**Product**

A flipping, stair-climbing robot kit: a small motorised toy that a child builds and that then walks by tumbling end over end.

**Who it is for**

- Children from eight years, at home and in school clubs.
- They should see weight and balance make a machine walk, with no remote control and no programming.

**What it must do**

- Walk forward on a level floor, at least one step every 15 s.
- Climb 15 mm steps, such as books and toy blocks.
- Run 3 hours on one set of household cells, 3 V in all.
- Survive being held still by hand with the motor on.
- Have a character face with one eye, which the child can turn to look any way.
- Have one on/off switch and nothing else to operate.

**Size and mass**

- Standing on all its feet: at most 240 mm long, 125 mm wide and 120 mm high.
- At most 170 g with cells.

**Building it**

- Fingers, a table top and one small cross-head screwdriver. No press, glue or soldering.
- No joint may need a push of more than 100 N.

**Safety**

- Toy safety standards EN 71 and EN 62115 apply.
- The cells may be reached only with a tool. The cover's screw must stay with the cover under a 20 N pull.

**Volume and maker**

- 50,000 kits a year.
- The maker is an injection moulder of toys. Mating sizes vary by about 0.1 mm between shots. Tools should open straight; a side-moving core is accepted only by exception.

---

**What makes it fall over**

The robot has to lift its rear feet, carry them over the top and set them down ahead. I could drive each hip with a motor. With the body at mid-span, turning everything about one hip takes (95 + 30) g × 52.5 mm + 14 g × 105 mm = 8,000 g mm, or 79 N mm. It also takes two drives, and wires across joints that turn endlessly. Instead I let the heaviest piece walk. The legs hang freely on two cross axles in a rigid frame, and the motorised body crawls along the frame until its weight tips the lot over the front axle.

A straight track would need a reversing switch at each end. An oval rack needs none: the body runs round the end and carries on, and the motor never reverses. The rack has 67 teeth of module 0.7 on each straight and 22 round each end, so the end centres lie 147.3 mm apart. The axles are 105 mm apart, which leaves 21.2 mm from each axle to the nearer end centre.

I estimate the body at 95 g, the rack at 30 g and the leg pairs at 15 and 14 g. The rack and the far legs hold the robot down with 30 × 52.5 + 15 × 105 = 3,150 g mm. At the end of the straight the body gives 95 × 21.2 = 2,010, so the robot still stands. The body's mass lies some 35 mm below the rack's centre line and swings outward in the curve. It tips about 20° in, and at 90° it gives 95 × 56.2 = 5,340, 1.7 times what is needed.

**Getting past its own legs**

The swinging legs must pass the standing ones, so the pairs are nested. From the middle outward, the body ends at 29.5 mm, the narrow legs run from 32 to 41.4 mm, and the wide legs from 45.75 to 55.15 mm.

Leg length is bracketed. Halfway through a flip the level body hangs 21.2 + 52.8 = 74 mm below the standing axle. When it has gone 20° further round the end, its nose hangs about 10° down and the chin reaches 18.4 + 58.4 = 76.8 mm. The toe of a narrow foot must also swing past the wide axle, 105 mm away. With 95 mm from axle to sole, the chin clears the floor by 18 mm and the toe's corner sweeps a 97.9 mm radius. Legs of 86.5 mm on axles 96 mm apart would let the body down to 8 mm, and the chin would meet the edge of a 15 mm step. The motor lies at the front of the body and the cells at the rear, so that the body hangs roughly level halfway.

Two AAA cells weigh 23 g. A pair of AA cells adds about as much again and breaks the mass limit. The 14.5 × 29 mm rectangle round them also measures 32.4 mm across the diagonal, which leaves no room for a holder in the rear drum's 33.2 mm bore.

**Holding on to the rack**

Each housing half carries a 7.45 mm roller that runs inside the rack's rim, straight above the drive pinion. Rim and teeth are held between them on the straights and round the ends. The roller turns on a stub moulded with the housing, so the snap pin only retains it. The housing stands 0.3 mm off each edge of the rim and guides it sideways. One roller a side would let the body nod, so two round-topped skids on each half stop it at 3° nose-in and 1° nose-out.

**From 8,000 rpm to a crawl**

Carrying the body round an end takes at most 0.93 N × 35 / 15.4 = 2.1 N at the teeth. I design for 5 N. The pinion has 15 teeth and a 5.25 mm pitch radius, so that is 26 N mm.

A size 130 motor gives 0.4 mN m at 8,000 rpm. The train is 36/10, three times 36/12 and 36/14, which makes 250:1. With seven meshes at about 0.9 each, the motor supplies 26 / (250 × 0.48) = 0.22 mN m. The pinion turns at 32 rpm and the body crawls at about 18 mm/s. The four compound gears alternate between two round rods, which keeps the train short.

The last 36-tooth wheel can't share the rack pinion's axis. That axis lies 20.75 mm from the rack's centre line, and a wheel of 9.5 mm tip radius would reach to 11.25 mm, inside the rim's 14.4. So the output shaft sits 10.7 mm lower and drives the rack pinion as an idler.

A child will hold the robot still. Stall current is 3 V / (4 + 0.7 + 0.3) Ω = 0.6 A, which trips the 0.5 A resettable fuse in the cell holder. Until then the output shaft sees about 1.2 mN m × 250 × 0.6 = 180 N mm, and the rack 25 to 30 N. The wheels therefore widen toward the output: 1.3, 1.7 and 3 mm. The fine gears are acetal. I estimate their worst tooth at just under 60 MPa against a yield of 65. There is no slip clutch.

**Fingers in place of a press**

At 50,000 a year every plastic piece is injection moulded, mostly in ABS, with walls around 1 to 1.3 mm and draft of 0.6 to 1°. With 0.1 mm of scatter a plain press fit is either loose or beyond a child's strength. So the round seats are at most 0.08 mm smaller than their pegs, and small crush ribs with 0.2 mm of interference do most of the gripping. Sockets for the 2.5 mm hexagon rods are 2.55 across flats: the flats drive and three ribs hold. The 2 mm round rods are gripped over 2.8 mm at most. I estimate 60 N for the hexagon fits and 90 N for the round rods. The rods are nickel-plated C45, cut from drawn stock.

The housing splits on the middle plane, so both halves draw straight. The rack's teeth and rim taper away from a flange at the parting line. The rack pinion tapers the opposite way, so that the flanks bear across the whole face. The one side-moving core is for the hook on the battery lid.

**Cells and wires**

The cell holder slides out sideways once the lid is off. The lid has a hook on one side and a screw on the other. A washer on the screw's thread keeps it in the lid. The holder's leads are soldered to a small board with the switch, and their slack lies behind a bulkhead, away from the gears. The motor plugs into the board. No wire crosses a joint.

**Building order**

The left half lies on the table, with the round rods already upright in it. Gears, output shaft, rack and pinions drop over them, then the motor carrier, motor, board and holder, and last the eye and the tail roller. The right half closes over them with two screws. The right shaft cap, trim, face and lid follow, then the axles, and last the legs. To service the train, the child takes off the face and the battery lid, which hides one of those two screws, pulls the right shaft cap, swings the legs aside and undoes both.

**Against the brief**

- Level walking: the balance works on estimated masses; to be tested.
- Pace: met on fresh cells, at 11 s a step for half a lap of 196 mm. Run-down cells are slower: 15 s needs about 5,900 rpm, and whether they give it for 3 hours must be worked out and tested.
- 15 mm steps: to be tested, and the weakest point. The chin dips to 95 − 76.8 = 18 mm above the floor, so it passes 3 mm over such a step. Each degree that the nose nods down takes 0.6 mm of that, and the skids don't bear in the curve, so the nod there has to be calculated. A whole foot lands on it as long as the step's face lies no more than about 80 mm ahead of the standing axle. Should the tail touch an edge, a small roller under the drum helps it over. The climb must be tested with the step at every distance, as a foot can still come down half over its edge; if it slips off, the sole must change.
- 3 hours: about 0.9 Ah / 0.18 A = 5 h at 5 N; to be tested.
- Stall: to be tested. The tooth margin is thin, and below 2.5 V the current stays under 0.5 A, so tired cells may not trip the fuse. It needs a lower trip current, and the teeth's creep in a long stall is still to be worked out.
- Size: met, at 213 mm long with the body at the end of the straight and about 224 mm before it tips, 110.3 mm wide and 111.2 mm high.
- Mass: about 155 g by estimate; to be weighed.
- Eye and single switch: met, as the eye turns full circle and the switch is the only control.
- Tools: met, with the one screwdriver.
- Push forces: to be tested. 90 N is hard work for an eight-year-old, and a bare 2 mm rod end pushed that hard can pierce a fingertip. So the maker presses the three round rods into the left half before packing, which adds a job at the factory. Some of the child's own fits have no estimate yet: a hip cap has eight ribs and a foot six. I must work out their push, and leave out ribs where it passes 100 N.
- Cells behind a tool: met, as lid and housing are screwed shut. Captive screw: I estimate 48 N at the loosest sizes; to be tested.
- EN 71 and EN 62115: to be tested.
- Straight tools: met, with one exception.

Two more points stay open. The legs are plain push fits, so a hard fall can pull one off, and it is pushed on again. Until then a steel rod's end may lie bare, so the fits' hold needs a sum and a drop test, and a catch if it is too weak. Rack and pinion are both ABS, so their wear needs a life test; if they fail, the pinion must be acetal.

design.py (build123d, millimetres) builds the pieces and their assembly, and ends with product, the parts list, where each made piece names the folder of its shop programs. Its other words: bodies: what moves as one, the first standing still; joins: how the copies of a body hold; joints: a tree, each at 0 in the pose drawn; after: joints that move first; holds_by: the pair that keeps a setting, or hand, or load; stops: copies that meet at the end of a range; couples: gears, screws, belts and cables; cables: drawn only; order: each copy with the way it comes from, and how far; show: about six seconds of the product at work; yearly: how many are made in a year; spec: the ratings, loads, sizes and flows of such a product; turn: leaves its place by turning; drives: what moves each axis; balances: it walks, flies, swims or balances. Part 1 of 2:

FILE: design.py
"""A one-eyed body crawls round an oval rack, and its weight turns the rack over two pairs of legs.

Pieces are drawn in the robot's side view: X forward, Y up, Z along the axles toward its right.
"""
import functools
import math

from build123d import *


# ---- Pose
RACK_TILT = 35.5                # the rack above level
CRAWL = 42.3                    # the body ahead of the rack's middle
NOD = 3                         # the body's nose toward the rack, until the front skids bear on the rim
GAZE = 200                      # the pupil round the eye

# ---- Moulding and fits
DRAFT, FINE_DRAFT = 1.0, 0.6
STRAIN, MOST_PRESS = 0.012, 0.08        # what ABS springs back from, and the most interference at a seat's wall
CRUSH, RIB_D = 0.2, 0.6         # interference over its crush ribs, twice the moulding tolerance
PLAY = 0.2                      # running play on a diameter
LEAD = 0.3                      # lead-in chamfer
FLOAT = 0.3                     # end play
LAND = 2.8                      # the straight part of a seat that grips

# ---- Rods and screws
HEX_AF, HEX_L = 2.5, 52         # drawn hexagon bar
HEX_SEAT_AF = HEX_AF + 0.05     # the flats drive and only the ribs grip, so that fingers push the parts onto the rod
ROD_D, ROD_L = 2, 28            # drawn wire
SCREW_D, SCREW_L, SCREW_HEAD_D, SCREW_HEAD_H = 2.3, 8, 4.4, 1.9
PILOT_D, SCREW_HOLE_D, WELL_D = 1.7, 2.5, 4.9      # for the 2.3 tapping screw
PEG_D = 2.4

# ---- Rack
PRESSURE_ANGLE = 20
RACK_MODULE, STRAIGHT_TEETH, END_TEETH = 0.7, 67, 44
RACK_PITCH = math.pi * RACK_MODULE
RACK_END = STRAIGHT_TEETH * RACK_PITCH / 2          # middle to the centre of an end
PITCH_R = RACK_MODULE * END_TEETH / 2
RACK_HALF, RIM_R, RIM_IN_R = 13, 14.5, 13.25
FLANGE_R, FLANGE_Z, FLANGE_T, TEETH_Z = 16.2, -5.5, 1, 5
BAND_HALF, WEB_HALF, WINDOW_HALF, END_WEB_R = 1.8, 0.7, 9.3, 10.4
HIP_SPAN = 105                  # lets the narrow toes past the wide axle
HUB_D, HUB_Z, HUB_PLATE_R, HUB_LIP_Z = 8.2, 9, 13, 2.4
HUB_RIBS, HUB_RIB_T, HUB_KERB_R = (50, 90, 130), 1.3, 12
SPIGOT_D, SPIGOT_Z, AXLE_BORE_D = 6, 14, 3.2
PLUG_X, PLUG_D, PLUG_BOSS_D, PLUG_BOSS_Z = 72.5, 5.8, 8.2, 2.6
PLUG_HEAD_D, PLUG_HEAD_H, PLUG_BORE_D = 8.7, 1.6, 3.9
EYELET_X, EYELET_D, EYELET_BORE_D = 65.6, 3.6, 1.7
END_SLOT_X, END_SLOT_Y, END_SLOT = 80.2, 2, (5.4, 1.9)
STRUT, STRUT_W, STRUT_Z = [(8, 4.4), (22.5, 0.6), (22.5, -10)], 3.3, 2.2
MID_BOX, MID_BOX_Z = [(-9.3, 10), (-7.3, -0.5), (7.3, -0.5), (9.3, 10)], 3.6
MID_BOSS, MID_BOSS_D, MID_BOSS_Z = (0, 4.8), 6.6, 4.2

# ---- Legs, from the hip axis and the open back
HIP_HEIGHT, WIDE_HALF, NARROW_HALF = 95, 45.75, 32      # the body clears a 15 mm step
LEG_WALL = 1
HIP_R, HIP_T, HIP_EDGE = 10, 6.8, 1.6
HIP_LOWER = [(HIP_R, 0), (HIP_R, -13), (5.8, -17.5)]
VENT_Y, VENT_L, VENT_PITCH = -12.6, 4.8, 1.9
THIGH_BARS, THIGH_T = [(-5, 0.2), (1.3, 5)], 6
COLLAR_HALF, COLLAR_Y, COLLAR_T = 6, -28, 6.9
KNEE_Y, KNEE_T = -39, 7.3
KNEE = [(COLLAR_HALF, -36.4), (9.5, -40), (9.5, -49.3), (6.5, -52.3)]
KNEE_DISC_R, KNEE_DISC_Z, KNEE_TOP = 8.7, 5.4, 9.4
KNEE_GROOVE_R, KNEE_HEAD_R, KNEE_SLOT_ANGLE = 6.2, 4.3, -48
KNEE_DIMPLE, KNEE_EDGE, KNEE_RIB_Z = (5.4, -48.8), 0.7, 1.4
SHIN_HALF, SHIN_T = 6.5, 5.6
SHIN_TAPER = [(SHIN_HALF, -80.5), (5.3, -83.5), (2.7, -85.6)]
RAM_HALF, RAM_T, ANKLE_Y = 2.9, 6.8, -90.8
RING_R, RING_Z, RING_L, RING_PITCH, RING_COUNT = 3.7, 4, 2.8, 4.5, 6
ANKLE_SLOT_Y, ANKLE_SLOT_L = -86.7, 4.6
FOOT_PEG_X, FOOT_PEG_Y, ANKLE_EYE_D, ANKLE_EYE_T = 7.5, -88.3, 4.8, 2.6

# ---- Foot, from the middle of the sole
SOLE = [(23.5, 0), (23.5, 1.8), (21.6, 4.1)]
FOOT_T, FOOT_WALL, FOOT_RIB_X = 6.4, 1.1, 4.6
UPRIGHT = [(3.1, 3.6), (13.5, 3.6), (7.6, 14.2), (6.7, 14.2), (5.5, 11.3), (3.1, 9.3)]
UPRIGHT_PANEL = [(4.1, 4.2), (12, 4.2), (7.2, 12.7), (6.3, 10.7), (4.1, 8.8)]
UPRIGHT_POCKET = [(2, 4.1), (12, 4.1), (7, 13.1), (2, 13.1)]
UPRIGHT_T, UPRIGHT_WEB = 4.8, (2.65, 3.8)

# ---- Hip cap and axle sleeves
CAP_D, CAP_FLANGE_D, CAP_Z, CAP_SEAT_Z, CAP_TOP = 13.6, 15.6, 0.6, 1.8, 7.3
CAP_GROOVE_D, CAP_BOSS_D, CAP_DIMPLE_D, CAP_SOCKET_Z = 11.6, 8.4, 5.2, 5
CAP_KEY_W, CAP_KEY_Z = 2, 3.2
CAP_HUB_D, SOCKET_DEPTH, NECK_D = 8.2, 7.5, 4.8     # the sleeve is gripped at its tip and at its neck
SLEEVE_Z, CUP_D, CUP_L = HUB_Z + FLOAT, 8.4, 6.2
TUBE_D, FIN_T, FIN_SPAN = 4.4, 1, 5.6
HEX_LAND = 5                                        # how far the sleeve's flats bear on the rod

# ---- Body, from the guide rollers' axis
ROLLER_Y = -9.5                 # below the rack's centre line
ROLLER_D, ROLLER_Z, STUB_D, STUB_Z = 7.45, (8.8, 13), 5.2, 8.65                # the rollers lie on the rim
ROLLER_SHANK_D, ROLLER_HEAD_D, PRONG_W = 3, 6.4, 1.8
LUG_FLOOR_Z, BARB, BARB_L, PRONG_GAP, PRONG_Z = 16.4, 0.35, 1.2, 1, 9.2        # the prongs bend by 1.1%
SKID_W, SKID_Z, SKIDS = 2, 7.5, [(27.6, NOD), (-15.5, -1)]     # each skid's place, and the nod at which it bears
WALL = 1.2
FRONT, STEP_X, TOP, BOTTOM, WAIST_BOTTOM = 34, -2, -7.6, -42.7, -41
BOX = [(STEP_X, BOTTOM), (FRONT, BOTTOM), (FRONT, -9.7), (4, TOP), (STEP_X, TOP)]
SIDE_Z, PANEL_Z, CEILING_Z = 21.5, 22.5, 20.2
PANEL = [(-1.7, -25.6), (33.6, -33.2), (33.6, -10.4), (-1.7, -10.4)]
PANEL_ROOM = [(0, -24.6), (32.2, -31.6), (32.2, -12), (2.6, -12), (2.6, -14), (0, -14)]
GILLS = [[(15, -29), (12.8, -42.3), (16.2, -42.3), (18.6, -29)],
         [(20.6, -30), (18.2, -42.3), (22.2, -42.3), (24.8, -30)],
         [(26.8, -31), (24.6, -42.3), (31.4, -42.3), (33.2, -31)]]
FLUTE, FLUTE_W = ((8.2, -23.3), (24.8, -26.2)), 3.2
SPINE = [(-1.6, -18.6), (1.8, -18.6), (1.8, -10.8), (-1.6, -10.8)]
DRUM, DRUM_R, DRUM_Z = (-19.5, -25.2), 17.8, 23
GUIDE_Z, BRIDGE_Z, LUG_D, LUG_Z = RACK_HALF + 0.3, 17.3, 8.5, 20.5
DECK = [(-17.3, -8.6), (4, -8.6), (33.2, -10.6), (33.2, -9.4), (4, -7.35), (-17.3, -7.35)]
BRIDGE = [(0, 2.8), (0, -1.2), (19.4, -1.2), (27.6, -9.9), (33, -10.2), (33, -9.2), (21.2, 2.8)]
EAR, EAR_D, EAR_TOP_D, EAR_H = (26, -16.4), 11.3, 8.2, 1.8
EAR_SPIGOT_D, EAR_BORE_D, EAR_SEAT_Z = 7.6, 5.7, 19.6
PIP, PIP_D, PIP_H = (18.8, -12.6), 2.2, 0.4
REAR_SCREW, CARRIER_SCREW, CARRIER_PEG = (-31, -25.2), (29.8, -38.2), (-3.5, -36.5)
POST_D, SEAT_Z, SEAT_T, PILOT_Z = 4.6, 1.6, 1.3, -6.5
LID_SCREW_R, LID_SCREW_ANGLE, LID_BOSS_D = 17.8, 137, 5.8
TAIL_R, TAIL_ANGLE, TAIL_D, TAIL_PIN_D, TAIL_Z = 21.5, 226, 5.2, 2.8, 6.3
KNOB, KNOB_W, KNOB_Z, KNOB_SKIRT = (7.2, -35.6), 3.2, 24.3, (8.4, 4.4)

# ---- Side discs, from the drum's end face
DISC_R, DISC_T, DISC_CROWN_R, DISC_TOP, DISC_ROOM_R, DISC_ROOM_Z = 17.4, 2, 15.6, 4.9, 14.55, 3.8
DISC_LIP_R, DISC_LIP_H = 16.05, 1.3
DISC_EAR_W, DISC_EAR_ROOT_W, DISC_EAR_R, DISC_SEAT_Z = 7.8, 12, 22.4, 2.2
DISC_HUB_R, DISC_HUB_Z, DISC_RIB_ANGLE, DISC_RIB_W = 3.4, 6.5, 205, 3
DISC_SLOT_R, DISC_SLOT_W, DISC_SLOT_ANGLES = 9, 2.6, (0, 62)
WASHER_D, WASHER_BORE_D, WASHER_T = 4.8, 1.8, 0.8   # the screw forms its thread in the bore
HOOK_ANGLE, HOOK_W, HOOK_R, HOOK_T, HOOK_L = -35, 7, 15.6, 1.5, 1.2     # across the lid from its screw
HOOK_Z, LID_TILT = CEILING_Z - PLAY - DRUM_Z, 7

# ---- Face and eye
EYE_Y, NOSE_R, BEZEL_R, EYE_R, EYE_FLANGE_R = -23.7, 13.6, 14.3, 10.8, 12.4
FACE_HALF, FACE_TOP, FACE_T, FACE_EDGE, FACE_CORNER_R, FACE_CLIP = 23.3, -9, 10.5, 3, 6.5, 2.7
EYE_X, EYE_FLANGE_T, BEZEL_X, EYE_H = 43.7, 1.1, 46.2, 4.2
PUPIL_D, PUPIL_OFFSET, PUPIL_SEAT, PUPIL_H, PUPIL_PEG_D = 9, 4.5, 2.8, 3.1, 4.2
TAB_HALF, TAB_L = 1.3, 2.7
CATCH_Y, CATCH_W = 4, 0.5       # the face frame's barbs, above the eye's axis

# ---- Gear train
MODULE, SHIFT, BACKLASH = 0.5, 0.3, 0.12
GEAR_PLAY, CLOSER = 0.15, 0.05  # a gear floats outward on its rod, so the rods stand a little closer than the pitch circles
MOTOR_TEETH, WHEEL_TEETH, GREEN_TEETH, GREY_TEETH, PINION_TEETH = 10, 36, 12, 14, 15
PINION_SHIFT, PINION_HALF, PINION_FLANGE_D, PINION_FLANGE_T, PINION_SLOT_HALF = 0.35, 3.7, 12.4, 1, 6.1
# The body's weight and the tooth force open the last three meshes by their bearings' play, so these stand closer by as much.
RACK_CENTRES, PINION_CENTRES, PURPLE_CENTRES = 20.75, 10.8, 12.6
GREEN_T, GREY_T, PURPLE_T, STAGE, GREEN_L, GREY_L = 1.3, 1.7, 3, 2, 3.9, 5.4
MOTOR_PINION_L = 2.2            # shorter than the gap between the first rod's wheels, so that it finds their teeth one after the other
FIRST_GEAR_Z, PURPLE_Z, PINION_FLANGE_Z = -19.6, -11.4, -PINION_HALF - PLAY
DIMPLE_D, DIMPLE_H, WHEEL_GATE, PINION_GATE = 2.2, 0.4, (5.5, 0), (2.8, 0)      # gates on thrust faces lie sunk, so that their stubs touch nothing
SHAFT_CAP_D, SHAFT_CAP_Z, JOURNAL_D, JOURNAL_Z, GEAR_HUB_D = 5.7, 27.3, 4.8, 18.4, 5.6


def polar(origin, radius, angle):
    """The point at a radius and angle from origin."""
    return origin[0] + radius * math.cos(math.radians(angle)), origin[1] + radius * math.sin(math.radians(angle))


IDLER = (0, -RACK_CENTRES - ROLLER_Y)
TO_OUTPUT, TO_ROD_B, TO_ROD_A, TO_MOTOR = -83, -50, 63, -51       # each shaft as seen from the one before
OUTPUT = polar(IDLER, PINION_CENTRES, TO_OUTPUT)
ROD_B = polar(OUTPUT, PURPLE_CENTRES, TO_ROD_B)
ROD_A = polar(ROD_B, MODULE * (WHEEL_TEETH + GREEN_TEETH) / 2 - CLOSER, TO_ROD_A)
MOTOR = polar(ROD_A, MODULE * (WHEEL_TEETH + MOTOR_TEETH) / 2 - CLOSER, TO_MOTOR)
ROD_A_Z, ROD_B_Z, IDLER_Z, ROD_BOSS_D, ROD_SEAT_D, FUNNEL_D = -21.5, -20.5, -17, 4.5, ROD_D + 0.05, 3.2
LID_SCREW, TAIL = polar(DRUM, LID_SCREW_R, LID_SCREW_ANGLE), polar(DRUM, TAIL_R, TAIL_ANGLE)

# ---- Motor (size 130), carrier, board and cells (IEC LR03)
MOTOR_D, MOTOR_FLATS, MOTOR_L, MOTOR_SHAFT_D, MOTOR_SHAFT_L, MOTOR_Z = 20.1, 15.1, 25, 2, 13, -7
MOTOR_NOSE_D, MOTOR_TAIL_D, MOTOR_TAIL_L, MOTOR_TAG_X, MOTOR_TAG_Z = 6.15, 9.9, 2.3, 4, 22
CARRIER = [(-6, -39.3), (0, -39.3), (2, -40.9), (32.2, -40.9), (32.2, -21.5), (21, -19.6), (16, -17.6), (12, -18.2), (6.5, -27.5), (-6, -32)]
CARRIER_Z, CRADLE_Z, CRADLE_L = MOTOR_Z - 1.1, 5, 10
BOARD, BOARD_SIZE, BOARD_CORNER_R, BOARD_Z, BOARD_T = (1.6, -32.4), (19.2, 11.8), 0.5, 11.8, 1.2
BOARD_PEG, BOARD_PEG_D = (7.7, -31.2), 1.8
SWITCH_TRAVEL, SWITCH_SIZE, SWITCH_PITCH, LEVER_W, LEVER_Z = 2, (8.6, 3.7, 3.5), 2.54, 1.5, 8.5
SWITCH = (KNOB[0] - SWITCH_TRAVEL / 2, KNOB[1])
SOCKET, SOCKET_PITCH, SOCKET_L, PLUG_L = (-6.6, -29.7), 2, 6.25, 8.25       # JST PH, from the pins
WIRE_PADS, PIN_HOLE_D, WIRE_D = [(0.6, -34.3), (0.6, -36.8)], 0.8, 0.9      # minus, plus
RELIEF, RELIEF_D = (-5.3, -35.5), 2.2                                       # the holder's leads thread through the board
HOLDER, CELL_D, CELL_L, CELL_PITCH, HOLDER_END = (12.5, 24, 52), 10.3, 44.3, 11.4, 1.3
HOLDER_Z, HOLDER_CORNER_R = 0.5, 1

# ---- Battery bay, from the drum's centre
BAY_PLAY, RAIL_T, REAR_RAIL_Y, FRONT_RAIL_Y = 0.3, 1.4, 6.5, 9.6
LANE_X, BULKHEAD_BENDS, LEAD_NOTCH, LEAD_NOTCH_W, LEAD_NOTCH_Z = 9.8, (-5, -9.7), (8.9, -7.6), 3.4, 3
POCKET_Z, POCKET_WALL = HOLDER[2] / 2 - HOLDER_Z + PLAY, 0.95


# ---- Features that the mouldings share

def drafted(sketch, z0, z1, mode=Mode.ADD, angle=DRAFT):
    """Extrudes a sketch from z0 to z1, its sides leaning in toward z1."""
    way = Vector(0, 0, z1 - z0)
    prisms = [Solid.extrude(face.moved(Pos(0, 0, z0)), way) for face in sketch.faces()]
    neutral = Plane((0, 0, z0), z_dir=way)
    add([p.draft([f for f in p.faces() if abs(f.normal_at().Z) < 0.5], neutral, angle) for p in prisms], mode=mode)


def plate(points, z0, z1, mode=Mode.ADD, inset=0, angle=DRAFT):
    """A drafted pad or pocket with a polygon's outline."""
    with BuildSketch() as outline:
        Polygon(*points, align=None)
        if inset:
            offset(amount=-inset, kind=Kind.INTERSECTION)
    drafted(outline.sketch, z0, z1, mode, angle)


def taper(length, angle=FINE_DRAFT):
    """What draft takes off a diameter over a length."""
    return 2 * abs(length) * math.tan(math.radians(angle))


def boss(at, d, z0, z1, mode=Mode.ADD, angle=DRAFT, lead=0):
    """A drafted round boss, d across at z0, with a lead-in at its tip; or (subtracted) a recess with one at its mouth z0."""
    frame, length = Plane((*at, z0), z_dir=(0, 0, z1 - z0)), abs(z1 - z0)
    if lead and mode == Mode.ADD:
        length -= lead
        tip = d - taper(length, angle)
        add(Solid.make_cone(tip / 2, tip / 2 - lead / 2, lead, frame.offset(length)))
    elif lead:
        add(Solid.make_cone(d / 2 + lead / 2, (d - taper(lead, angle)) / 2, lead, frame), mode=mode)
    add(Solid.make_cone(d / 2, (d - taper(length, angle)) / 2, length, frame) if angle else Solid.make_cylinder(d / 2, length, frame), mode=mode)


def pin(at, d, z0, z1, mode=Mode.ADD, lead=0):
    """A straight pin or hole."""
    boss(at, d, z0, z1, mode, 0, lead)


def bore(at, d, z0, z1):
    """A deep drafted hole from its mouth z0, d across at its floor."""
    boss(at, d + taper(z1 - z0), z0, z1, Mode.SUBTRACT, FINE_DRAFT, LEAD)


def tight(d):
    """The size of the seat for a peg that is d across."""
    return round(d - min(STRAIN * d, MOST_PRESS), 2)


def crush_ribs(at, d, z0, z1, count, first=0):
    """Half-round ribs, led in at the mouth z0, in a seat that is d across."""
    for k in range(count):
        pin(polar(at, (d - CRUSH + RIB_D) / 2, first + k * 360 / count), RIB_D, z1, z0 + math.copysign(0.4, z1 - z0), lead=LEAD)


def grip(at, d, z0, z1, count=3):
    """A ribbed seat from its mouth z0 for a peg of diameter d."""
    pin(at, tight(d), z0, z1, Mode.SUBTRACT, LEAD)
    crush_ribs(at, d, z0, z1, count, 180 / count)


def peg_hole(at, top, floor=None):
    """Grips a peg, and cores the post under it down to floor."""
    grip(at, PEG_D, top, top - LAND - 2 * LEAD)
    if floor:
        boss(at, PEG_D - 2 * CRUSH, top - LAND - 2 * LEAD, floor, Mode.SUBTRACT, FINE_DRAFT)


def funnel(at, z0, z1):
    """A wide mouth at z0 that finds a rod's end, toward z1."""
    boss(at, FUNNEL_D, z0, z0 + math.copysign(1, z1 - z0), Mode.SUBTRACT, angle=35)


def dimple(at, z, way):
    """Sinks a gate below the face at z; way is +1 or -1, into the piece."""
    boss(at, DIMPLE_D, z, z + way * DIMPLE_H, Mode.SUBTRACT, angle=20)


def slot(a, b, width, z0, z1, mode=Mode.ADD, angle=DRAFT):
    """A drafted rib or groove with round ends centred on a and b."""
    with BuildSketch() as outline:
        SlotCenterPoint(((a[0] + b[0]) / 2, (a[1] + b[1]) / 2), b, width)
    drafted(outline.sketch, z0, z1, mode, angle)


def hex_socket(z0, z1):
    """A ribbed socket that grips the hex rod, with a lead-in at its mouth z0."""
    with BuildSketch(Plane.XY.offset(z0)) as socket:
        RegularPolygon(HEX_SEAT_AF / 2, 6, major_radius=False, rotation=30)
    extrude(socket.sketch, z1 - z0, mode=Mode.SUBTRACT)
    boss((0, 0), HEX_AF + 0.6, z0, z0 + math.copysign(0.5, z1 - z0), Mode.SUBTRACT, angle=40)
    crush_ribs((0, 0), HEX_AF, z1 - math.copysign(LAND, z1 - z0), z1, 3)


def bevel(a, b, x0, x1):
    """Cuts away, from x0 to x1, the corner that lies above the line from a to b, each (y, z)."""
    with BuildSketch(Plane.YZ.offset(x0)) as corner:
        Polygon(a, b, (b[0], a[1] + 3), (a[0], a[1] + 3), align=None)
    extrude(corner.sketch, x1 - x0, dir=(1, 0, 0), mode=Mode.SUBTRACT)


def both_sides(points):
    """An outline from its right half."""
    return points + [(-x, y) for x, y in reversed(points)]


def rectangle(x0, x1, y0, y1):
    return [(x0, y0), (x1, y0), (x1, y1), (x0, y1)]


def gear_outline(module, count, shift, thin, z=0, inset=0, addendum=1):
    """Involute teeth with round roots, one on +X; thin is this gear's share of the backlash."""
    angle = math.radians(PRESSURE_ANGLE)
    pitch = module * count / 2
    base, tip = pitch * math.cos(angle), pitch + module * (addendum + shift) - inset
    root, bottom = (pitch - module * (dedendum - shift) - inset for dedendum in (1.1, 1.35))

    def half_tooth(r):
        roll = math.acos(min(base / r, 1))
        at_pitch = (math.pi / 2 + 2 * shift * math.tan(angle)) / count - (thin / 2 + inset) / pitch
        return math.degrees(at_pitch + math.tan(angle) - angle - math.tan(roll) + roll)

    start = base if base > root + 0.1 else root
    flank = (start, 0.6 * start + 0.4 * tip, tip)
    with BuildSketch(Plane.XY.offset(z)) as teeth:
        with BuildLine():
            for k in range(count):
                rise, fall = ([polar((0, 0), r, k * 360 / count + way * half_tooth(r)) for r in flank] for way in (-1, 1))
                feet = [polar((0, 0), root, (k + n) * 360 / count + way * half_tooth(root)) for n, way in ((0, -1), (0, 1), (1, -1))]
                ThreePointArc(*rise)
                Line(rise[2], fall[2])
                ThreePointArc(*fall)
                ThreePointArc(feet[1], polar((0, 0), bottom, (k + 0.5) * 360 / count), feet[2])
                if start > root:
                    Line(feet[0], rise[0])
                    Line(fall[0], feet[1])
        make_face()
    return teeth.sketch


# ---- Rack frame

def rack_hub():
    """One side of an axle hub: a flat cone, six gussets, a boss and the spigot that the sleeve runs on."""
    with BuildPart() as gusset:
        plate(rectangle(-HUB_PLATE_R, HUB_PLATE_R, -HUB_RIB_T / 2, HUB_RIB_T / 2), 0, HUB_Z)
        with BuildSketch(Plane.XZ):
            Polygon(*both_sides([(HUB_PLATE_R - 0.65, 0), (HUB_PLATE_R - 0.7, HUB_LIP_Z - 0.2), (HUB_D / 2 - 0.4, HUB_Z - 0.3)]), align=None)
        extrude(amount=HUB_RIB_T, both=True, mode=Mode.INTERSECT)
    with BuildPart() as hub:
        with Locations(*[Rot(0, 0, angle) for angle in HUB_RIBS]):
            add(gusset.part)
        with BuildSketch(Plane.XZ):
            Polygon((0, 0), (WINDOW_HALF, 0), (WINDOW_HALF, WEB_HALF - 0.1), (HUB_D / 2 - 0.4, 2), (0, 2), align=None)
        revolve(axis=Axis.Z)
        boss((0, 0), HUB_D, 0, HUB_Z)
        boss((0, 0), SPIGOT_D, HUB_Z, SPIGOT_Z, angle=FINE_DRAFT, lead=2 * LEAD)
    return hub.part


def rack_web():
    """All that lies inside the rim, on the right of the middle plane."""
    hip, hub = HIP_SPAN / 2, rack_hub()
    with BuildPart() as web:
        with BuildSketch():
            SlotCenterToCenter(2 * RACK_END, 2 * RIM_IN_R + 0.6)
        extrude(amount=BAND_HALF)
        with BuildSketch() as recess:
            with Locations((hip, 0), (-hip, 0)):
                Circle(HUB_PLATE_R - 0.7)
            with Locations(((hip + RACK_END) / 2, 0), (-(hip + RACK_END) / 2, 0)):
                Rectangle(RACK_END - hip, 2 * RIM_R)
            Rectangle(2 * RACK_END, 2 * WINDOW_HALF, mode=Mode.INTERSECT)
            with Locations((RACK_END - 5, 0), (5 - RACK_END, 0)):
                SlotCenterToCenter(10, 2 * END_WEB_R)
        drafted(recess.sketch, BAND_HALF, WEB_HALF, Mode.SUBTRACT)
        with BuildSketch() as window:
            Rectangle(HIP_SPAN, 2 * WINDOW_HALF)
            with Locations((hip, 0), (-hip, 0)):
                Circle(HUB_PLATE_R - 0.5, mode=Mode.SUBTRACT)
        drafted(window.sketch, BAND_HALF, 0, Mode.SUBTRACT)
        with BuildSketch() as lips:
            with Locations((hip, 0), (-hip, 0)):
                Circle(HUB_PLATE_R)
                Circle(HUB_PLATE_R - 1.1, mode=Mode.SUBTRACT)
            Rectangle(HIP_SPAN - 10, 2 * WINDOW_HALF + 2.6, mode=Mode.INTERSECT)
        drafted(lips.sketch, 0, HUB_LIP_Z)
        with BuildSketch() as kerbs:
            with Locations((hip, 0), (-hip, 0)):
                Circle(HUB_KERB_R)
                Circle(HUB_KERB_R - 1.1, mode=Mode.SUBTRACT)
            Rectangle(2 * RACK_END, 2 * WINDOW_HALF + 1, mode=Mode.INTERSECT)
            Rectangle(HIP_SPAN, 2 * RIM_R, mode=Mode.SUBTRACT)
        drafted(kerbs.sketch, 0, HUB_LIP_Z - 0.3)
        with Locations((hip, 0), (-hip, 0)):
            add(hub)
        for way in (1, -1):
            path = [(way * x, y) for x, y in STRUT]
            for width, z0, z1, mode in ((STRUT_W, 0, STRUT_Z, Mode.ADD), (STRUT_W - 2, STRUT_Z, STRUT_Z - 1, Mode.SUBTRACT)):
                with BuildSketch() as strut:
                    with BuildLine():
                        Polyline(*path)
                        offset(amount=width / 2, kind=Kind.INTERSECTION)
                    make_face()
                    Rectangle(HIP_SPAN, 2 * WINDOW_HALF + (1 if mode == Mode.ADD else -0.6), mode=Mode.INTERSECT)
                drafted(strut.sketch, z0, z1, mode)
            boss((way * hip, 0), AXLE_BORE_D + 0.3, SPIGOT_Z, 0, Mode.SUBTRACT, FINE_DRAFT)
            boss((way * PLUG_X, 0), PLUG_BOSS_D, 0, PLUG_BOSS_Z)
            grip((way * PLUG_X, 0), PLUG_D, PLUG_BOSS_Z, 0, 6)
            boss((way * EYELET_X, 0), EYELET_D, 0, BAND_HALF)
            pin((way * EYELET_X, 0), EYELET_BORE_D, BAND_HALF, 0, Mode.SUBTRACT)
            plate(rectangle(way * (PLUG_X + 3.6), way * (RACK_END + END_WEB_R + 0.3), -0.5, 0.5), 0, BAND_HALF - 0.3)
            with BuildSketch() as slots:
                with Locations((way * END_SLOT_X, END_SLOT_Y), (way * END_SLOT_X, -END_SLOT_Y)):
                    Rectangle(*END_SLOT)
            drafted(slots.sketch, WEB_HALF, 0, Mode.SUBTRACT)
        plate(MID_BOX, 0, MID_BOX_Z)
        plate(MID_BOX, MID_BOX_Z, WEB_HALF, Mode.SUBTRACT, inset=1)
        boss(MID_BOSS, MID_BOSS_D, 0, MID_BOSS_Z)
        boss(MID_BOSS, MID_BOSS_D - 2.1, MID_BOSS_Z, WEB_HALF, Mode.SUBTRACT)
    return web.part


def rack_tooth():
    """One tooth on the pitch line, pointing to +Y."""
    slope = math.tan(math.radians(PRESSURE_ANGLE))
    with BuildPart() as tooth:
        plate(both_sides([(RACK_PITCH / 4 - y * slope, y) for y in (-1.3, RACK_MODULE)]), FLANGE_Z, TEETH_Z, angle=FINE_DRAFT)
    return tooth.part


def make_rack():
    web, tooth = rack_web(), rack_tooth()
    half_lap = [Pos(RACK_END - k * RACK_PITCH, PITCH_R) for k in range(STRAIGHT_TEETH)]
    half_lap += [Pos(-RACK_END, 0) * Rot(0, 0, k * 360 / END_TEETH) * Pos(0, PITCH_R) for k in range(END_TEETH // 2)]
    with BuildPart() as rack:
        with BuildSketch() as rim:
            SlotCenterToCenter(2 * RACK_END, 2 * RIM_R)
        with BuildSketch() as track:
            SlotCenterToCenter(2 * RACK_END, 2 * RIM_IN_R)
        with BuildSketch() as flange:
            SlotCenterToCenter(2 * RACK_END, 2 * FLANGE_R)
        for edge in (RACK_HALF, -RACK_HALF):
            drafted(rim.sketch, FLANGE_Z, edge, angle=FINE_DRAFT)
        drafted(flange.sketch, FLANGE_Z, FLANGE_Z - FLANGE_T)
        for edge in (RACK_HALF, -RACK_HALF):
            drafted(track.sketch, edge, 0, Mode.SUBTRACT, FINE_DRAFT)
        add([web, web.mirror(Plane.XY)])
        with Locations(*half_lap, *[Rot(0, 0, 180) * place for place in half_lap]):
            add(tooth)
    return rack.part


def make_end_plug():
    """Slotted plug in the rack's end; z = 0 under its head."""
    with BuildPart() as plug:
        boss((0, 0), PLUG_HEAD_D, 0, PLUG_HEAD_H)
        chamfer(plug.edges().sort_by(Axis.Z)[-1], 0.5)
        pin((0, 0), PLUG_D, 0, -2 * PLUG_BOSS_Z - 0.2, lead=LEAD)
        boss((0, 0), PLUG_BORE_D, -2 * PLUG_BOSS_Z - 0.2, 0, Mode.SUBTRACT)
        plate(rectangle(-PLUG_D, 0, -0.55, 0.55), -2 * PLUG_BOSS_Z - 0.2, -PLUG_BOSS_Z, Mode.SUBTRACT)
        slot((-1.6, -1.6), (1.6, 1.6), 1.1, PLUG_HEAD_H, PLUG_HEAD_H - 0.5, Mode.SUBTRACT)
    return plug.part


# ---- Legs

def round_bar(x0, x1, y0, y1, height, radius):
    """A drafted bar along Y on the leg's back plane, its two top edges rounded."""
    with BuildPart() as bar:
        plate(rectangle(x0, x1, y0, y1), 0, height)
        fillet(bar.edges().filter_by(Axis.Y).group_by(Axis.Z)[-1], radius)
    return bar.part


def hip_block(inset):
    with BuildPart() as block:
        with BuildSketch() as outline:
            with BuildLine():
                Polyline(*both_sides(HIP_LOWER))
                ThreePointArc((-HIP_R, 0), (0, HIP_R), (HIP_R, 0))
            make_face()
            if inset:
                offset(amount=-inset, kind=Kind.INTERSECTION)
        drafted(outline.sketch, 0, HIP_T - inset)
        top = block.edges().group_by(Axis.Z)[-1]
        chamfer([e for e in top if e.center().Y > HIP_LOWER[1][1] + 3], HIP_EDGE - 0.6 * inset)
    return block.part


def knee_block(inset):
    with BuildPart() as block:
        plate(both_sides(KNEE), 0, KNEE_T - inset, inset=inset)
        chamfer(block.edges().filter_by(Axis.Y).group_by(Axis.Z)[-1], KNEE_EDGE)
    return block.part


def shin_outline(inset):
    top = KNEE[-1][1] + (-0.05 if inset else 0.5)
    taper = [(x - inset, y + 0.4 * inset) for x, y in SHIN_TAPER]
    with BuildSketch() as outline:
        with BuildLine():
            Polyline((-taper[0][0], taper[0][1]), (-taper[0][0], top), (taper[0][0], top), taper[0])
            ThreePointArc(*taper)
            ThreePointArc(*[(-x, y) for x, y in taper])
            Line(taper[2], (-taper[2][0], taper[2][1]))
        make_face()
    return outline.sketch


@functools.cache
def make_right_leg():
    wall, hip_end, knee_end = LEG_WALL, HIP_LOWER[-1][1], KNEE[-1][1]
    rings = [knee_end + 0.2 - k * RING_PITCH for k in range(RING_COUNT)]
    solids = [hip_block(0), knee_block(0), round_bar(-COLLAR_HALF + 0.05, COLLAR_HALF - 0.05, KNEE_Y, COLLAR_Y, COLLAR_T, 1.6),
              round_bar(-RAM_HALF, RAM_HALF, ANKLE_Y, knee_end + 0.5, RAM_T, RAM_HALF - 0.4)]
    solids += [round_bar(x0, x1, COLLAR_Y - 0.5, hip_end + 0.5, THIGH_T, (x1 - x0) / 2 - 0.4) for x0, x1 in THIGH_BARS]
    rooms = [hip_block(wall), knee_block(wall), round_bar(wall - COLLAR_HALF, COLLAR_HALF - wall, KNEE_Y, COLLAR_Y - wall, COLLAR_T - wall, 0.8),
             round_bar(wall - RAM_HALF, RAM_HALF - wall, ANKLE_Y + wall, knee_end - 0.1, RAM_T - wall, RAM_HALF - wall - 0.4)]
    rooms += [round_bar(x0 + wall, x1 - wall, COLLAR_Y + 0.1, hip_end - 0.1, THIGH_T - wall, (x1 - x0) / 2 - wall - 0.3) for x0, x1 in THIGH_BARS]
    with BuildPart() as leg:
        # the outside
        add(solids)
        drafted(shin_outline(0), 0, SHIN_T)
        with BuildSketch(Plane.XZ, mode=Mode.PRIVATE) as ring:
            with Locations((0, RING_Z)):
                Circle(RING_R)
        for y in rings:
            extrude(ring.sketch.moved(Pos(0, y)), RING_L)
        with BuildSketch(Plane.XZ.offset(-KNEE_Y)):
            Polygon((0, KNEE_DISC_Z), (KNEE_DISC_R, KNEE_DISC_Z), (KNEE_DISC_R - 0.1, KNEE_TOP - 0.6), (KNEE_DISC_R - 0.7, KNEE_TOP),
                    (KNEE_GROOVE_R, KNEE_TOP), (KNEE_GROOVE_R - 0.9, KNEE_TOP - 1.2), (KNEE_HEAD_R + 0.1, KNEE_TOP - 1.2),
                    (KNEE_HEAD_R, KNEE_TOP), (0, KNEE_TOP), align=None)
        revolve(axis=Axis((0, KNEE_Y, 0), (0, 0, 1)))
        slot((FOOT_PEG_X, FOOT_PEG_Y), (-FOOT_PEG_X, FOOT_PEG_Y), ANKLE_EYE_D, 0, ANKLE_EYE_T)
        # hollowed from the back; what stays between the rooms are its ribs
        add(rooms, mode=Mode.SUBTRACT)
        drafted(shin_outline(wall), 0, SHIN_T - wall, Mode.SUBTRACT)
        plate(rectangle(wall + 0.1 - SHIN_HALF, SHIN_HALF - wall - 0.1, knee_end - 1, knee_end + 2), 0, KNEE_RIB_Z, Mode.SUBTRACT)
        slot((0, ANKLE_SLOT_Y + ANKLE_SLOT_L / 2), (0, ANKLE_Y + 1.5), 2.6, RAM_T - wall + 0.1, RAM_T - wall - 0.7)
        boss((0, KNEE_Y), 2 * COLLAR_HALF - 2.8, KNEE_DISC_Z, KNEE_TOP - 1.2 - wall, Mode.SUBTRACT)
        for y in rings[1:]:
            plate(rectangle(-2.1, 2.1, y - RING_L + 0.8, y - 0.8), SHIN_T - wall, RAM_T - wall + 0.2, Mode.SUBTRACT)
        # seat and keyway of the hip cap
        boss((0, 0), CAP_FLANGE_D + 0.1, HIP_T - 0.5, CAP_SEAT_Z)
        grip((0, 0), CAP_D, CAP_SEAT_Z, CAP_SEAT_Z + LAND, 8)
        boss((0, 0), CAP_D + taper(HIP_T - CAP_SEAT_Z - LAND, DRAFT), HIP_T, CAP_SEAT_Z + LAND, Mode.SUBTRACT)
        plate(rectangle(-CAP_KEY_W / 2 - 0.05, CAP_KEY_W / 2 + 0.05, -CAP_FLANGE_D / 2 - 0.4, 0), CAP_SEAT_Z, CAP_KEY_Z + 0.2, Mode.SUBTRACT)
        # vents, knee screw, dimples, ankle slot and the eyes for the foot
        for x in (-VENT_PITCH, 0, VENT_PITCH):
            slot((x, VENT_Y + VENT_L / 2 - 0.5), (x, VENT_Y - VENT_L / 2 + 0.5), 1, HIP_T, HIP_T - 0.4, Mode.SUBTRACT)
        slot(polar((0, KNEE_Y), KNEE_HEAD_R, KNEE_SLOT_ANGLE), polar((0, KNEE_Y), -KNEE_HEAD_R, KNEE_SLOT_ANGLE), 1.6, KNEE_TOP, KNEE_TOP - 0.9, Mode.SUBTRACT)
        slot((0, ANKLE_SLOT_Y + ANKLE_SLOT_L / 2 - 0.5), (0, ANKLE_SLOT_Y - ANKLE_SLOT_L / 2 + 0.5), 1.05, RAM_T, RAM_T - 0.45, Mode.SUBTRACT)
        for way in (1, -1):
            dent = (way * KNEE_DIMPLE[0], KNEE_DIMPLE[1])
            boss(dent, 3.2, KNEE_T - wall, KNEE_T - 2 * wall)
            boss(dent, 1.4, KNEE_T, KNEE_T - wall, Mode.SUBTRACT)
            grip((way * FOOT_PEG_X, FOOT_PEG_Y), PEG_D, ANKLE_EYE_T, 0)
            plate(rectangle(way * (RAM_HALF + 0.1), way * (FOOT_PEG_X - 2.3), FOOT_PEG_Y - 1.4, FOOT_PEG_Y + 1.4), 0, ANKLE_EYE_T - wall, Mode.SUBTRACT)
    return leg.part


def make_left_leg():
    with BuildPart() as leg:
        mirror(make_right_leg(), Plane.YZ)
    return leg.part


def make_foot():
    peg_y = HIP_HEIGHT + FOOT_PEG_Y
    with BuildPart() as foot:
        plate(UPRIGHT, 0, UPRIGHT_T)
        plate(UPRIGHT_POCKET, 0, UPRIGHT_WEB[0], Mode.SUBTRACT)
        plate(UPRIGHT_PANEL, UPRIGHT_T, UPRIGHT_WEB[1], Mode.SUBTRACT)
        pin((FOOT_PEG_X, peg_y), PEG_D, UPRIGHT_WEB[0], 0, lead=LEAD)
        boss((FOOT_PEG_X, peg_y), 1, 0, 0.5, Mode.SUBTRACT)
        mirror(about=Plane.YZ)
        plate(both_sides(SOLE), 0, FOOT_T, angle=FINE_DRAFT)
        plate(both_sides(SOLE), 0, FOOT_T - FOOT_WALL, Mode.SUBTRACT, inset=FOOT_WALL)
        for x in (FOOT_RIB_X, -FOOT_RIB_X):
            plate(rectangle(x - FOOT_WALL / 2, x + FOOT_WALL / 2, 0.5, SOLE[-1][1] - 0.5), FOOT_T - FOOT_WALL, 0.2, angle=FINE_DRAFT)
    return foot.part


def make_hip_cap():
    """Pressed into the leg from behind; its crossed socket grips the sleeve on two lands, and takes the fins either way."""
    mouth = CAP_SOCKET_Z - SOCKET_DEPTH
    with BuildPart() as cap:
        boss((0, 0), CAP_FLANGE_D, CAP_Z, CAP_SEAT_Z)
        boss((0, 0), CAP_HUB_D, CAP_Z, mouth)
        boss((0, 0), CAP_D + taper(LEAD), CAP_SEAT_Z, CAP_TOP, angle=FINE_DRAFT, lead=LEAD)
        plate(rectangle(-CAP_KEY_W / 2, CAP_KEY_W / 2, 0.1 - CAP_FLANGE_D / 2, 0), CAP_SEAT_Z, CAP_KEY_Z)
        with BuildSketch(mode=Mode.PRIVATE) as groove:
            Circle(CAP_GROOVE_D / 2)
            Circle(CAP_BOSS_D / 2, mode=Mode.SUBTRACT)
        drafted(groove.sketch, CAP_TOP, CAP_SEAT_Z, Mode.SUBTRACT)
        with BuildSketch(mode=Mode.PRIVATE) as windows:
            Circle(CAP_GROOVE_D / 2 - 0.15)
            Circle(CAP_BOSS_D / 2 + 0.15, mode=Mode.SUBTRACT)
            Rectangle(CAP_D, CAP_BOSS_D - 1, mode=Mode.SUBTRACT)
        drafted(windows.sketch, CAP_SEAT_Z, CAP_Z, Mode.SUBTRACT)
        boss((0, 0), CAP_DIMPLE_D + 0.6, CAP_TOP, CAP_SOCKET_Z + 1.1, Mode.SUBTRACT, angle=25)
        grip((0, 0), NECK_D, mouth, mouth + LAND, 4)
        boss((0, 0), tight(NECK_D), mouth + LAND, CAP_SOCKET_Z - LAND, Mode.SUBTRACT)
        grip((0, 0), TUBE_D, CAP_SOCKET_Z - LAND, CAP_SOCKET_Z, 4)
        with BuildSketch(mode=Mode.PRIVATE) as cross:
            for angle in (0, 90):
                Rectangle(FIN_T + taper(SOCKET_DEPTH) + 0.05, FIN_SPAN + taper(SOCKET_DEPTH) + PLAY, rotation=angle)
        drafted(cross.sketch, mouth, CAP_SOCKET_Z, Mode.SUBTRACT, FINE_DRAFT)
    return cap.part


def sleeve(leg_back):
    """Axle sleeve, from its cup, which runs on the hub's spigot, to the hip cap of a leg whose back is so far from the middle."""
    end = leg_back + CAP_SOCKET_Z - SLEEVE_Z
    cup, rod_end, neck = SPIGOT_Z + FLOAT - SLEEVE_Z, HEX_L / 2 - SLEEVE_Z, end - SOCKET_DEPTH
    with BuildPart() as part:
        boss((0, 0), CUP_D, 0, CUP_L, angle=FINE_DRAFT)
        fillet(part.edges().sort_by(Axis.Z)[-1], 0.4)
        boss((0, 0), NECK_D + taper(neck - CUP_L), CUP_L, neck, angle=FINE_DRAFT)
        pin((0, 0), NECK_D, neck, neck + LAND + LEAD, lead=LEAD)
        boss((0, 0), TUBE_D + taper(end - neck - 2 * LAND, DRAFT), neck + LAND, end - LAND)
        pin((0, 0), TUBE_D, end - LAND, end, lead=LEAD)
        with BuildSketch() as fins:
            Rectangle(FIN_T + taper(end - CUP_L), FIN_SPAN + taper(end - CUP_L))
        drafted(fins.sketch, CUP_L, end - LEAD, angle=FINE_DRAFT)
        boss((0, 0), SPIGOT_D + PLAY, 0, cup, Mode.SUBTRACT, FINE_DRAFT, LEAD)
        # the hexagon is drafted up to the land that bears on the rod
        with BuildSketch() as guide:
            RegularPolygon((HEX_SEAT_AF + 0.02 + taper(rod_end - HEX_LAND - cup)) / 2, 6, major_radius=False, rotation=30)
        drafted(guide.sketch, cup, rod_end - HEX_LAND, Mode.SUBTRACT, FINE_DRAFT)
        hex_socket(cup, rod_end)
        boss((0, 0), TUBE_D - 2.2, end, rod_end + 1.5, Mode.SUBTRACT, FINE_DRAFT)
    return part.part


def make_long_sleeve():
    return sleeve(WIDE_HALF)


def make_short_sleeve():
    return sleeve(NARROW_HALF)


def make_hex_rod():
    with BuildPart() as rod:
        with BuildSketch():
            RegularPolygon(HEX_AF / 2, 6, major_radius=False, rotation=30)
        extrude(amount=HEX_L / 2, both=True)
    return rod.part


def make_round_rod():
    with BuildPart() as rod:
        Cylinder(ROD_D / 2, ROD_L, align=(Align.CENTER, Align.CENTER, Align.MIN))
        chamfer(rod.edges().filter_by(GeomType.CIRCLE), LEAD)
    return rod.part

# ---- Housing

def housing_block(wall):
    """The body's right half from the parting outward: its outside, or with a wall the room in it."""
    side, shift = (CEILING_Z, wall * math.sqrt(2)) if wall else (SIDE_Z, 0)
    with BuildPart() as block:
        plate(BOX, 0, side, inset=wall)
        plate(rectangle(DRUM[0], STEP_X + 4, WAIST_BOTTOM, TOP), 0, side, inset=wall)
        bevel((BOTTOM + 3.9, PANEL_Z - 0.5 - shift), (BOTTOM - 1, PANEL_Z - 5.4 - shift), DRUM[0] - 1, FRONT + 1)
        if not wall:
            plate(PANEL, SIDE_Z - 1, PANEL_Z)
        bevel((TOP - 3.4, PANEL_Z - shift), (TOP + 1, PANEL_Z - 4.1 - shift), DRUM[0] - 1, FRONT + 1)
        boss(DRUM, 2 * (DRUM_R - wall), 0, CEILING_Z if wall else DRUM_Z)
        if wall:
            plate(PANEL_ROOM, CEILING_Z, PANEL_Z - 1.3)
    return block.part


def nose(bore):
    """Half of the tube that ends in the eye's bezel, or of its bore with the groove for the eye; the seam runs through the bezel."""
    groove = (EYE_X - FLOAT / 2, EYE_X + EYE_FLANGE_T + FLOAT / 2)
    if bore:
        points = [(FRONT - 3, EYE_FLANGE_R), (groove[0] - 1.5, EYE_FLANGE_R), (groove[0] - 1.3, EYE_R + 0.6), (groove[0] - 0.15, EYE_R + 0.6),
                  (groove[0], EYE_FLANGE_R), (groove[1], EYE_FLANGE_R), (groove[1] + 0.2, EYE_R + 0.15), (BEZEL_X + 0.3, EYE_R + 0.15)]
    else:
        back = FRONT + FACE_T + 0.1
        points = [(FRONT - 0.8, NOSE_R), (back, NOSE_R), (back + 0.1, BEZEL_R), (BEZEL_X - 0.9, BEZEL_R), (BEZEL_X - 0.25, BEZEL_R - 0.8), (BEZEL_X, EYE_R)]
    with BuildPart() as tube:
        with BuildSketch():
            Polygon(*[(x, EYE_Y + r) for x, r in [(points[0][0], 0), (points[-1][0], 0), *reversed(points)]], align=None)
        revolve(axis=Axis((0, EYE_Y, 0), (1, 0, 0)), revolution_arc=180)
    return tube.part


def gills():
    with BuildPart() as ribs:
        for outline in GILLS:
            plate(outline, SIDE_Z - 3.3, PANEL_Z - 0.15)
        bevel((BOTTOM + 3.2, PANEL_Z), (BOTTOM - 1, PANEL_Z - 4.2), 0, FRONT)
    return ribs.part


def in_drum(points):
    return [(DRUM[0] + x, DRUM[1] + y) for x, y in points]


def round_holder(play, z0, z1, mode=Mode.SUBTRACT, angle=FINE_DRAFT):
    """The cell holder's outline, grown by play at z0."""
    with BuildSketch() as outline:
        with Locations(DRUM):
            RectangleRounded(HOLDER[0] + 2 * play, HOLDER[1] + 2 * play, HOLDER_CORNER_R + play)
    drafted(outline.sketch, z0, z1, mode, angle)


def battery_bay():
    """Rails on all four sides of the cell holder, and the bulkhead that shuts it and the lane of its leads off from the gears."""
    x, y, t = HOLDER[0] / 2 + BAY_PLAY, HOLDER[1] / 2 + BAY_PLAY, RAIL_T / 2
    top, bottom, wall = TOP - 0.9 - DRUM[1], WAIST_BOTTOM + 0.8 - DRUM[1], DRUM_R - WALL / 2
    upper, lower = BULKHEAD_BENDS
    bulkhead = [(LANE_X, top), (LANE_X, upper), (x, lower), (x, bottom),
                (x + RAIL_T, bottom), (x + RAIL_T, lower - 0.4), (LANE_X + RAIL_T, upper - 0.4), (LANE_X + RAIL_T, top)]
    rear = math.sqrt(wall ** 2 - REAR_RAIL_Y ** 2)
    rails = [rectangle(-t, t, y, wall), rectangle(-t, t, -wall, -y), rectangle(x, LANE_X + t, FRONT_RAIL_Y - t, FRONT_RAIL_Y + t),
             *[rectangle(-rear, -x, way * REAR_RAIL_Y - t, way * REAR_RAIL_Y + t) for way in (1, -1)]]
    with BuildPart() as bay:
        for outline in (bulkhead, *rails):
            plate(in_drum(outline), CEILING_Z + 1, 0, angle=FINE_DRAFT)
        bevel((TOP - 2.8, CEILING_Z + 1), (TOP - 0.5, CEILING_Z - 1), DRUM[0] + x, 0)
        bevel((WAIST_BOTTOM + 2, CEILING_Z + 1), (WAIST_BOTTOM, CEILING_Z - 1), DRUM[0] + x - 1, 0)
        round_holder(BAY_PLAY + 0.7, 0, 1.5, angle=20)
    return bay.part


def skids(side):
    """Two round-topped ribs that slide on the rim's smooth band, and keep bezel and drum off the teeth; side is 1 on the right."""
    rim = RIM_R - taper(side * GUIDE_Z - FLANGE_Z) / 2 + 0.03
    for x, nod in SKIDS:
        y = -(rim + SKID_W / 2 + ROLLER_Y + x * math.sin(math.radians(nod))) / math.cos(math.radians(nod))
        foot = TOP + max(x - BOX[3][0], 0) * (BOX[2][1] - TOP) / (FRONT - BOX[3][0])
        slot((x, foot), (x, y), SKID_W, GUIDE_Z, SKID_Z, angle=FINE_DRAFT)


@functools.cache
def housing_shell():
    """What both halves have, drawn as the right one."""
    outside = [housing_block(0), nose(False), gills()]
    rooms = [housing_block(WALL), nose(True)]
    roof = SIDE_Z - 0.2
    with BuildPart() as shell:
        add(outside)
        plate(SPINE, PANEL_Z - 0.4, PANEL_Z + 0.7)
        slot(*FLUTE, FLUTE_W, PANEL_Z, PANEL_Z - 0.4, Mode.SUBTRACT)
        plate(rectangle(FRONT - 1, FRONT + TAB_L, BOTTOM + 0.05, BOTTOM + WALL), 0, TAB_HALF)
        plate(rectangle(FRONT - 0.5, FRONT + FACE_T, EYE_Y + 0.8, EYE_Y + CATCH_Y), NOSE_R - 2 * CATCH_W, NOSE_R - 0.05)
        # the lug with the guide roller's stub axle, and the bridge, which run beside the rim
        plate(DECK, GUIDE_Z, 0, angle=FINE_DRAFT)
        plate(BRIDGE, GUIDE_Z, BRIDGE_Z)
        plate(rectangle(-LUG_D / 2 + 0.2, LUG_D / 2 - 0.2, TOP - 0.9, 0), GUIDE_Z, BRIDGE_Z + 0.2)
        boss((0, 0), LUG_D, GUIDE_Z, LUG_Z)
        boss((0, 0), LUG_D - 2.1, LUG_Z, LUG_FLOOR_Z, Mode.SUBTRACT)
        boss((0, 0), STUB_D, GUIDE_Z, STUB_Z, angle=FINE_DRAFT, lead=LEAD)
        bore((0, 0), ROLLER_SHANK_D + 0.05, STUB_Z, LUG_FLOOR_Z)
        # bracket and pin of the tail roller
        root = polar(DRUM, DRUM_R - 2.2, TAIL_ANGLE)
        slot(root, TAIL, TAIL_D - 0.6, TAIL_Z, TAIL_Z + 2)
        with BuildSketch() as pad:
            with Locations(Pos(*polar(DRUM, DRUM_R - 0.5, TAIL_ANGLE)) * Rot(0, 0, TAIL_ANGLE)):
                Rectangle(1.4, TAIL_D - 0.4)
        drafted(pad.sketch, TAIL_Z, 0)
        pin(TAIL, TAIL_PIN_D, TAIL_Z, TAIL_Z - 3, lead=2 * LEAD)
        boss(LID_SCREW, LID_BOSS_D + 0.4, 0, DRUM_Z, angle=FINE_DRAFT)
        add(rooms, mode=Mode.SUBTRACT)
        # seat of the side disc, and its cored boss
        boss(DRUM, 2 * DISC_LIP_R + 0.3, DRUM_Z, SIDE_Z, Mode.SUBTRACT)
        for end in (0, DRUM_Z):
            boss(LID_SCREW, LID_BOSS_D - 0.1, CEILING_Z, end, angle=FINE_DRAFT)
        boss(LID_SCREW, LID_BOSS_D - 2.5, 0, DRUM_Z - 9.5, Mode.SUBTRACT)
        # slot of the rack pinion and bearing of the output shaft
        plate(rectangle(-PINION_SLOT_HALF, PINION_SLOT_HALF, TOP - 2, TOP + 1), 0, PINION_HALF + 0.2, Mode.SUBTRACT)
        boss(OUTPUT, JOURNAL_D + 2.4, roof, JOURNAL_Z)
        pin(OUTPUT, JOURNAL_D + PLAY, PANEL_Z, JOURNAL_Z, Mode.SUBTRACT, LEAD)
    return shell.part


def idler_boss(z):
    """Boss of the rack pinion's rod, tied to the top wall."""
    r, y = ROD_BOSS_D / 2, IDLER[1]
    with BuildSketch() as outline:
        with BuildLine():
            Polyline((r, y), (r, TOP - 0.9), (-r, TOP - 0.9), (-r, y))
            ThreePointArc((-r, y), (0, y - r), (r, y))
        make_face()
    drafted(outline.sketch, CEILING_Z, z, angle=FINE_DRAFT)


def make_right_housing():
    shell, bay, roof = housing_shell(), battery_bay(), SIDE_Z - 0.2
    with BuildPart() as half:
        add([shell, bay])
        skids(1)
        boss(PIP, PIP_D, PANEL_Z, PANEL_Z + PIP_H, angle=20)
        # the seat is straight, so that it bears the rod close to the pinion
        idler_boss(PINION_HALF + PLAY)
        pin(IDLER, ROD_SEAT_D, PINION_HALF + PLAY, IDLER_Z + ROD_L + FLOAT, Mode.SUBTRACT)
        funnel(IDLER, PINION_HALF + PLAY, roof)
        # wells of the two housing screws; their long sockets find the other half's posts before the rack pinion's rod enters its seat
        for at, top in ((EAR, PANEL_Z), (REAR_SCREW, SIDE_Z)):
            boss(at, WELL_D + 2.5, roof, PILOT_Z, angle=FINE_DRAFT)
            if at == EAR:
                boss(at, EAR_SPIGOT_D + 2.2, roof, EAR_SEAT_Z - 1.1)
                grip(at, EAR_SPIGOT_D, top, EAR_SEAT_Z, 6)
            boss(at, WELL_D + 0.3, top, SEAT_Z + SEAT_T, Mode.SUBTRACT, FINE_DRAFT)
            boss(at, POST_D + 0.1 + taper(PILOT_Z), PILOT_Z, 0, Mode.SUBTRACT, FINE_DRAFT, 2 * LEAD)
            pin(at, POST_D + 0.1, 0, SEAT_Z, Mode.SUBTRACT)
            pin(at, SCREW_HOLE_D, 0, SEAT_Z + 2, Mode.SUBTRACT)
        bore(LID_SCREW, PILOT_D, DRUM_Z, DRUM_Z - SCREW_L + 0.5)
        # ring round the motor's tail, and the tube that keeps the leads off the output shaft and its pinion in place
        tail = MOTOR_Z + MOTOR_L + FLOAT / 2
        boss(MOTOR, MOTOR_TAIL_D + 2.4, roof, tail)
        pin(MOTOR, MOTOR_TAIL_D + PLAY, tail, tail + MOTOR_TAIL_L, Mode.SUBTRACT, LEAD)
        boss(OUTPUT, JOURNAL_D + 2.2, JOURNAL_Z, PINION_HALF + FLOAT / 2, angle=FINE_DRAFT)
        boss(OUTPUT, JOURNAL_D - 0.4, PINION_HALF + FLOAT / 2, JOURNAL_Z, Mode.SUBTRACT, FINE_DRAFT, 2 * LEAD)
        # funnelled window of the cell holder, the open end of its leads' lane, and the slot for the lid's hook
        round_holder(BAY_PLAY + 0.4, SIDE_Z, CEILING_Z, angle=20)
        plate(in_drum(rectangle(0, LANE_X, BULKHEAD_BENDS[0], FRONT_RAIL_Y - RAIL_T / 2)), CEILING_Z, SIDE_Z, Mode.SUBTRACT, angle=-DRAFT)
        with BuildSketch(mode=Mode.PRIVATE) as catch:
            with Locations(Pos(*DRUM) * Rot(0, 0, HOOK_ANGLE) * Pos(HOOK_R + PLAY / 2, 0)):
                Rectangle(HOOK_T + HOOK_L + 2 * FLOAT, HOOK_W + 2 * FLOAT, align=(Align.MAX, Align.CENTER))
        drafted(catch.sketch, SIDE_Z, CEILING_Z, Mode.SUBTRACT)
        # hollow pin that holds the board down, and the switch's window
        boss(BOARD_PEG, 3.9, roof, BOARD_Z + BOARD_T + 0.05, angle=FINE_DRAFT)
        boss(BOARD_PEG, 3.7, SIDE_Z, SIDE_Z + 0.7)
        pin(BOARD_PEG, BOARD_PEG_D + 0.1, BOARD_Z, PANEL_Z, Mode.SUBTRACT)
        x, y = (KNOB_W + SWITCH_TRAVEL) / 2 + 0.4, KNOB_W / 2 + 0.25
        plate(rectangle(SWITCH[0] - x, SWITCH[0] + x, SWITCH[1] - y, SWITCH[1] + y), SIDE_Z, CEILING_Z, Mode.SUBTRACT)
    return half.part


def make_left_housing():
    shell, bay, roof = housing_shell(), battery_bay(), SIDE_Z - 0.2
    with BuildPart() as corner_post:
        x, y = CARRIER_SCREW
        plate(rectangle(x - POST_D / 2, FRONT - 0.9, BOTTOM + 0.9, y + POST_D / 2), CEILING_Z + 0.2, -CARRIER_Z, angle=FINE_DRAFT)
        bevel((BOTTOM + 3.9, SIDE_Z - 0.3), (BOTTOM - 1, SIDE_Z - 5.2), 0, FRONT)
    with BuildPart() as half:
        add(shell)
        skids(-1)
        # closed, funnelled pocket for the far end of the cell holder, under the side disc, and the notch for its leads
        round_holder(BAY_PLAY + POCKET_WALL, SIDE_Z, POCKET_Z + POCKET_WALL, Mode.ADD)
        round_holder(BAY_PLAY - 0.05, CEILING_Z, POCKET_Z)
        round_holder(BAY_PLAY + 0.5, CEILING_Z, SIDE_Z, angle=28)
        add(bay)
        notch = in_drum([polar(LEAD_NOTCH, way * 1.2, HOOK_ANGLE) for way in (1, -1)])
        slot(*notch, LEAD_NOTCH_W, 0, LEAD_NOTCH_Z, Mode.SUBTRACT)
        # posts of the two housing screws, cored from outside for the pegs of the discs
        for at, top in ((EAR, PANEL_Z), (REAR_SCREW, SIDE_Z)):
            boss(at, POST_D + 0.45, roof, 0, angle=FINE_DRAFT)
            pin(at, POST_D, 0, -SEAT_Z, lead=LEAD)
            bore(at, PILOT_D, -SEAT_Z, SCREW_L - SEAT_Z)
            peg_hole(at, top, SCREW_L)
        peg_hole(LID_SCREW, DRUM_Z)
        # the three rods are pressed in, and stand upright for what goes over them
        for at, gear, end in ((ROD_A, FIRST_GEAR_Z, ROD_A_Z), (ROD_B, FIRST_GEAR_Z + STAGE, ROD_B_Z)):
            boss(at, ROD_BOSS_D, roof, 0.1 - gear)
            grip(at, ROD_D, 0.1 - gear, -end)
        idler_boss(-IDLER_Z - LAND)
        grip(IDLER, ROD_D, -IDLER_Z - LAND, -IDLER_Z)
        boss(MOTOR, MOTOR_NOSE_D + 1, CEILING_Z, CEILING_Z + FLOAT, Mode.SUBTRACT)
        # corner post and peg that carry the motor carrier
        add(corner_post.part)
        bore(CARRIER_SCREW, PILOT_D, -CARRIER_Z, CEILING_Z - 1.5)
        boss(CARRIER_PEG, 3.8, roof, -CARRIER_Z)
        pin(CARRIER_PEG, PEG_D - 0.1, -CARRIER_Z, -MOTOR_Z - 0.8, lead=2 * LEAD)
        mirror(about=Plane.XY, mode=Mode.REPLACE)
    return half.part
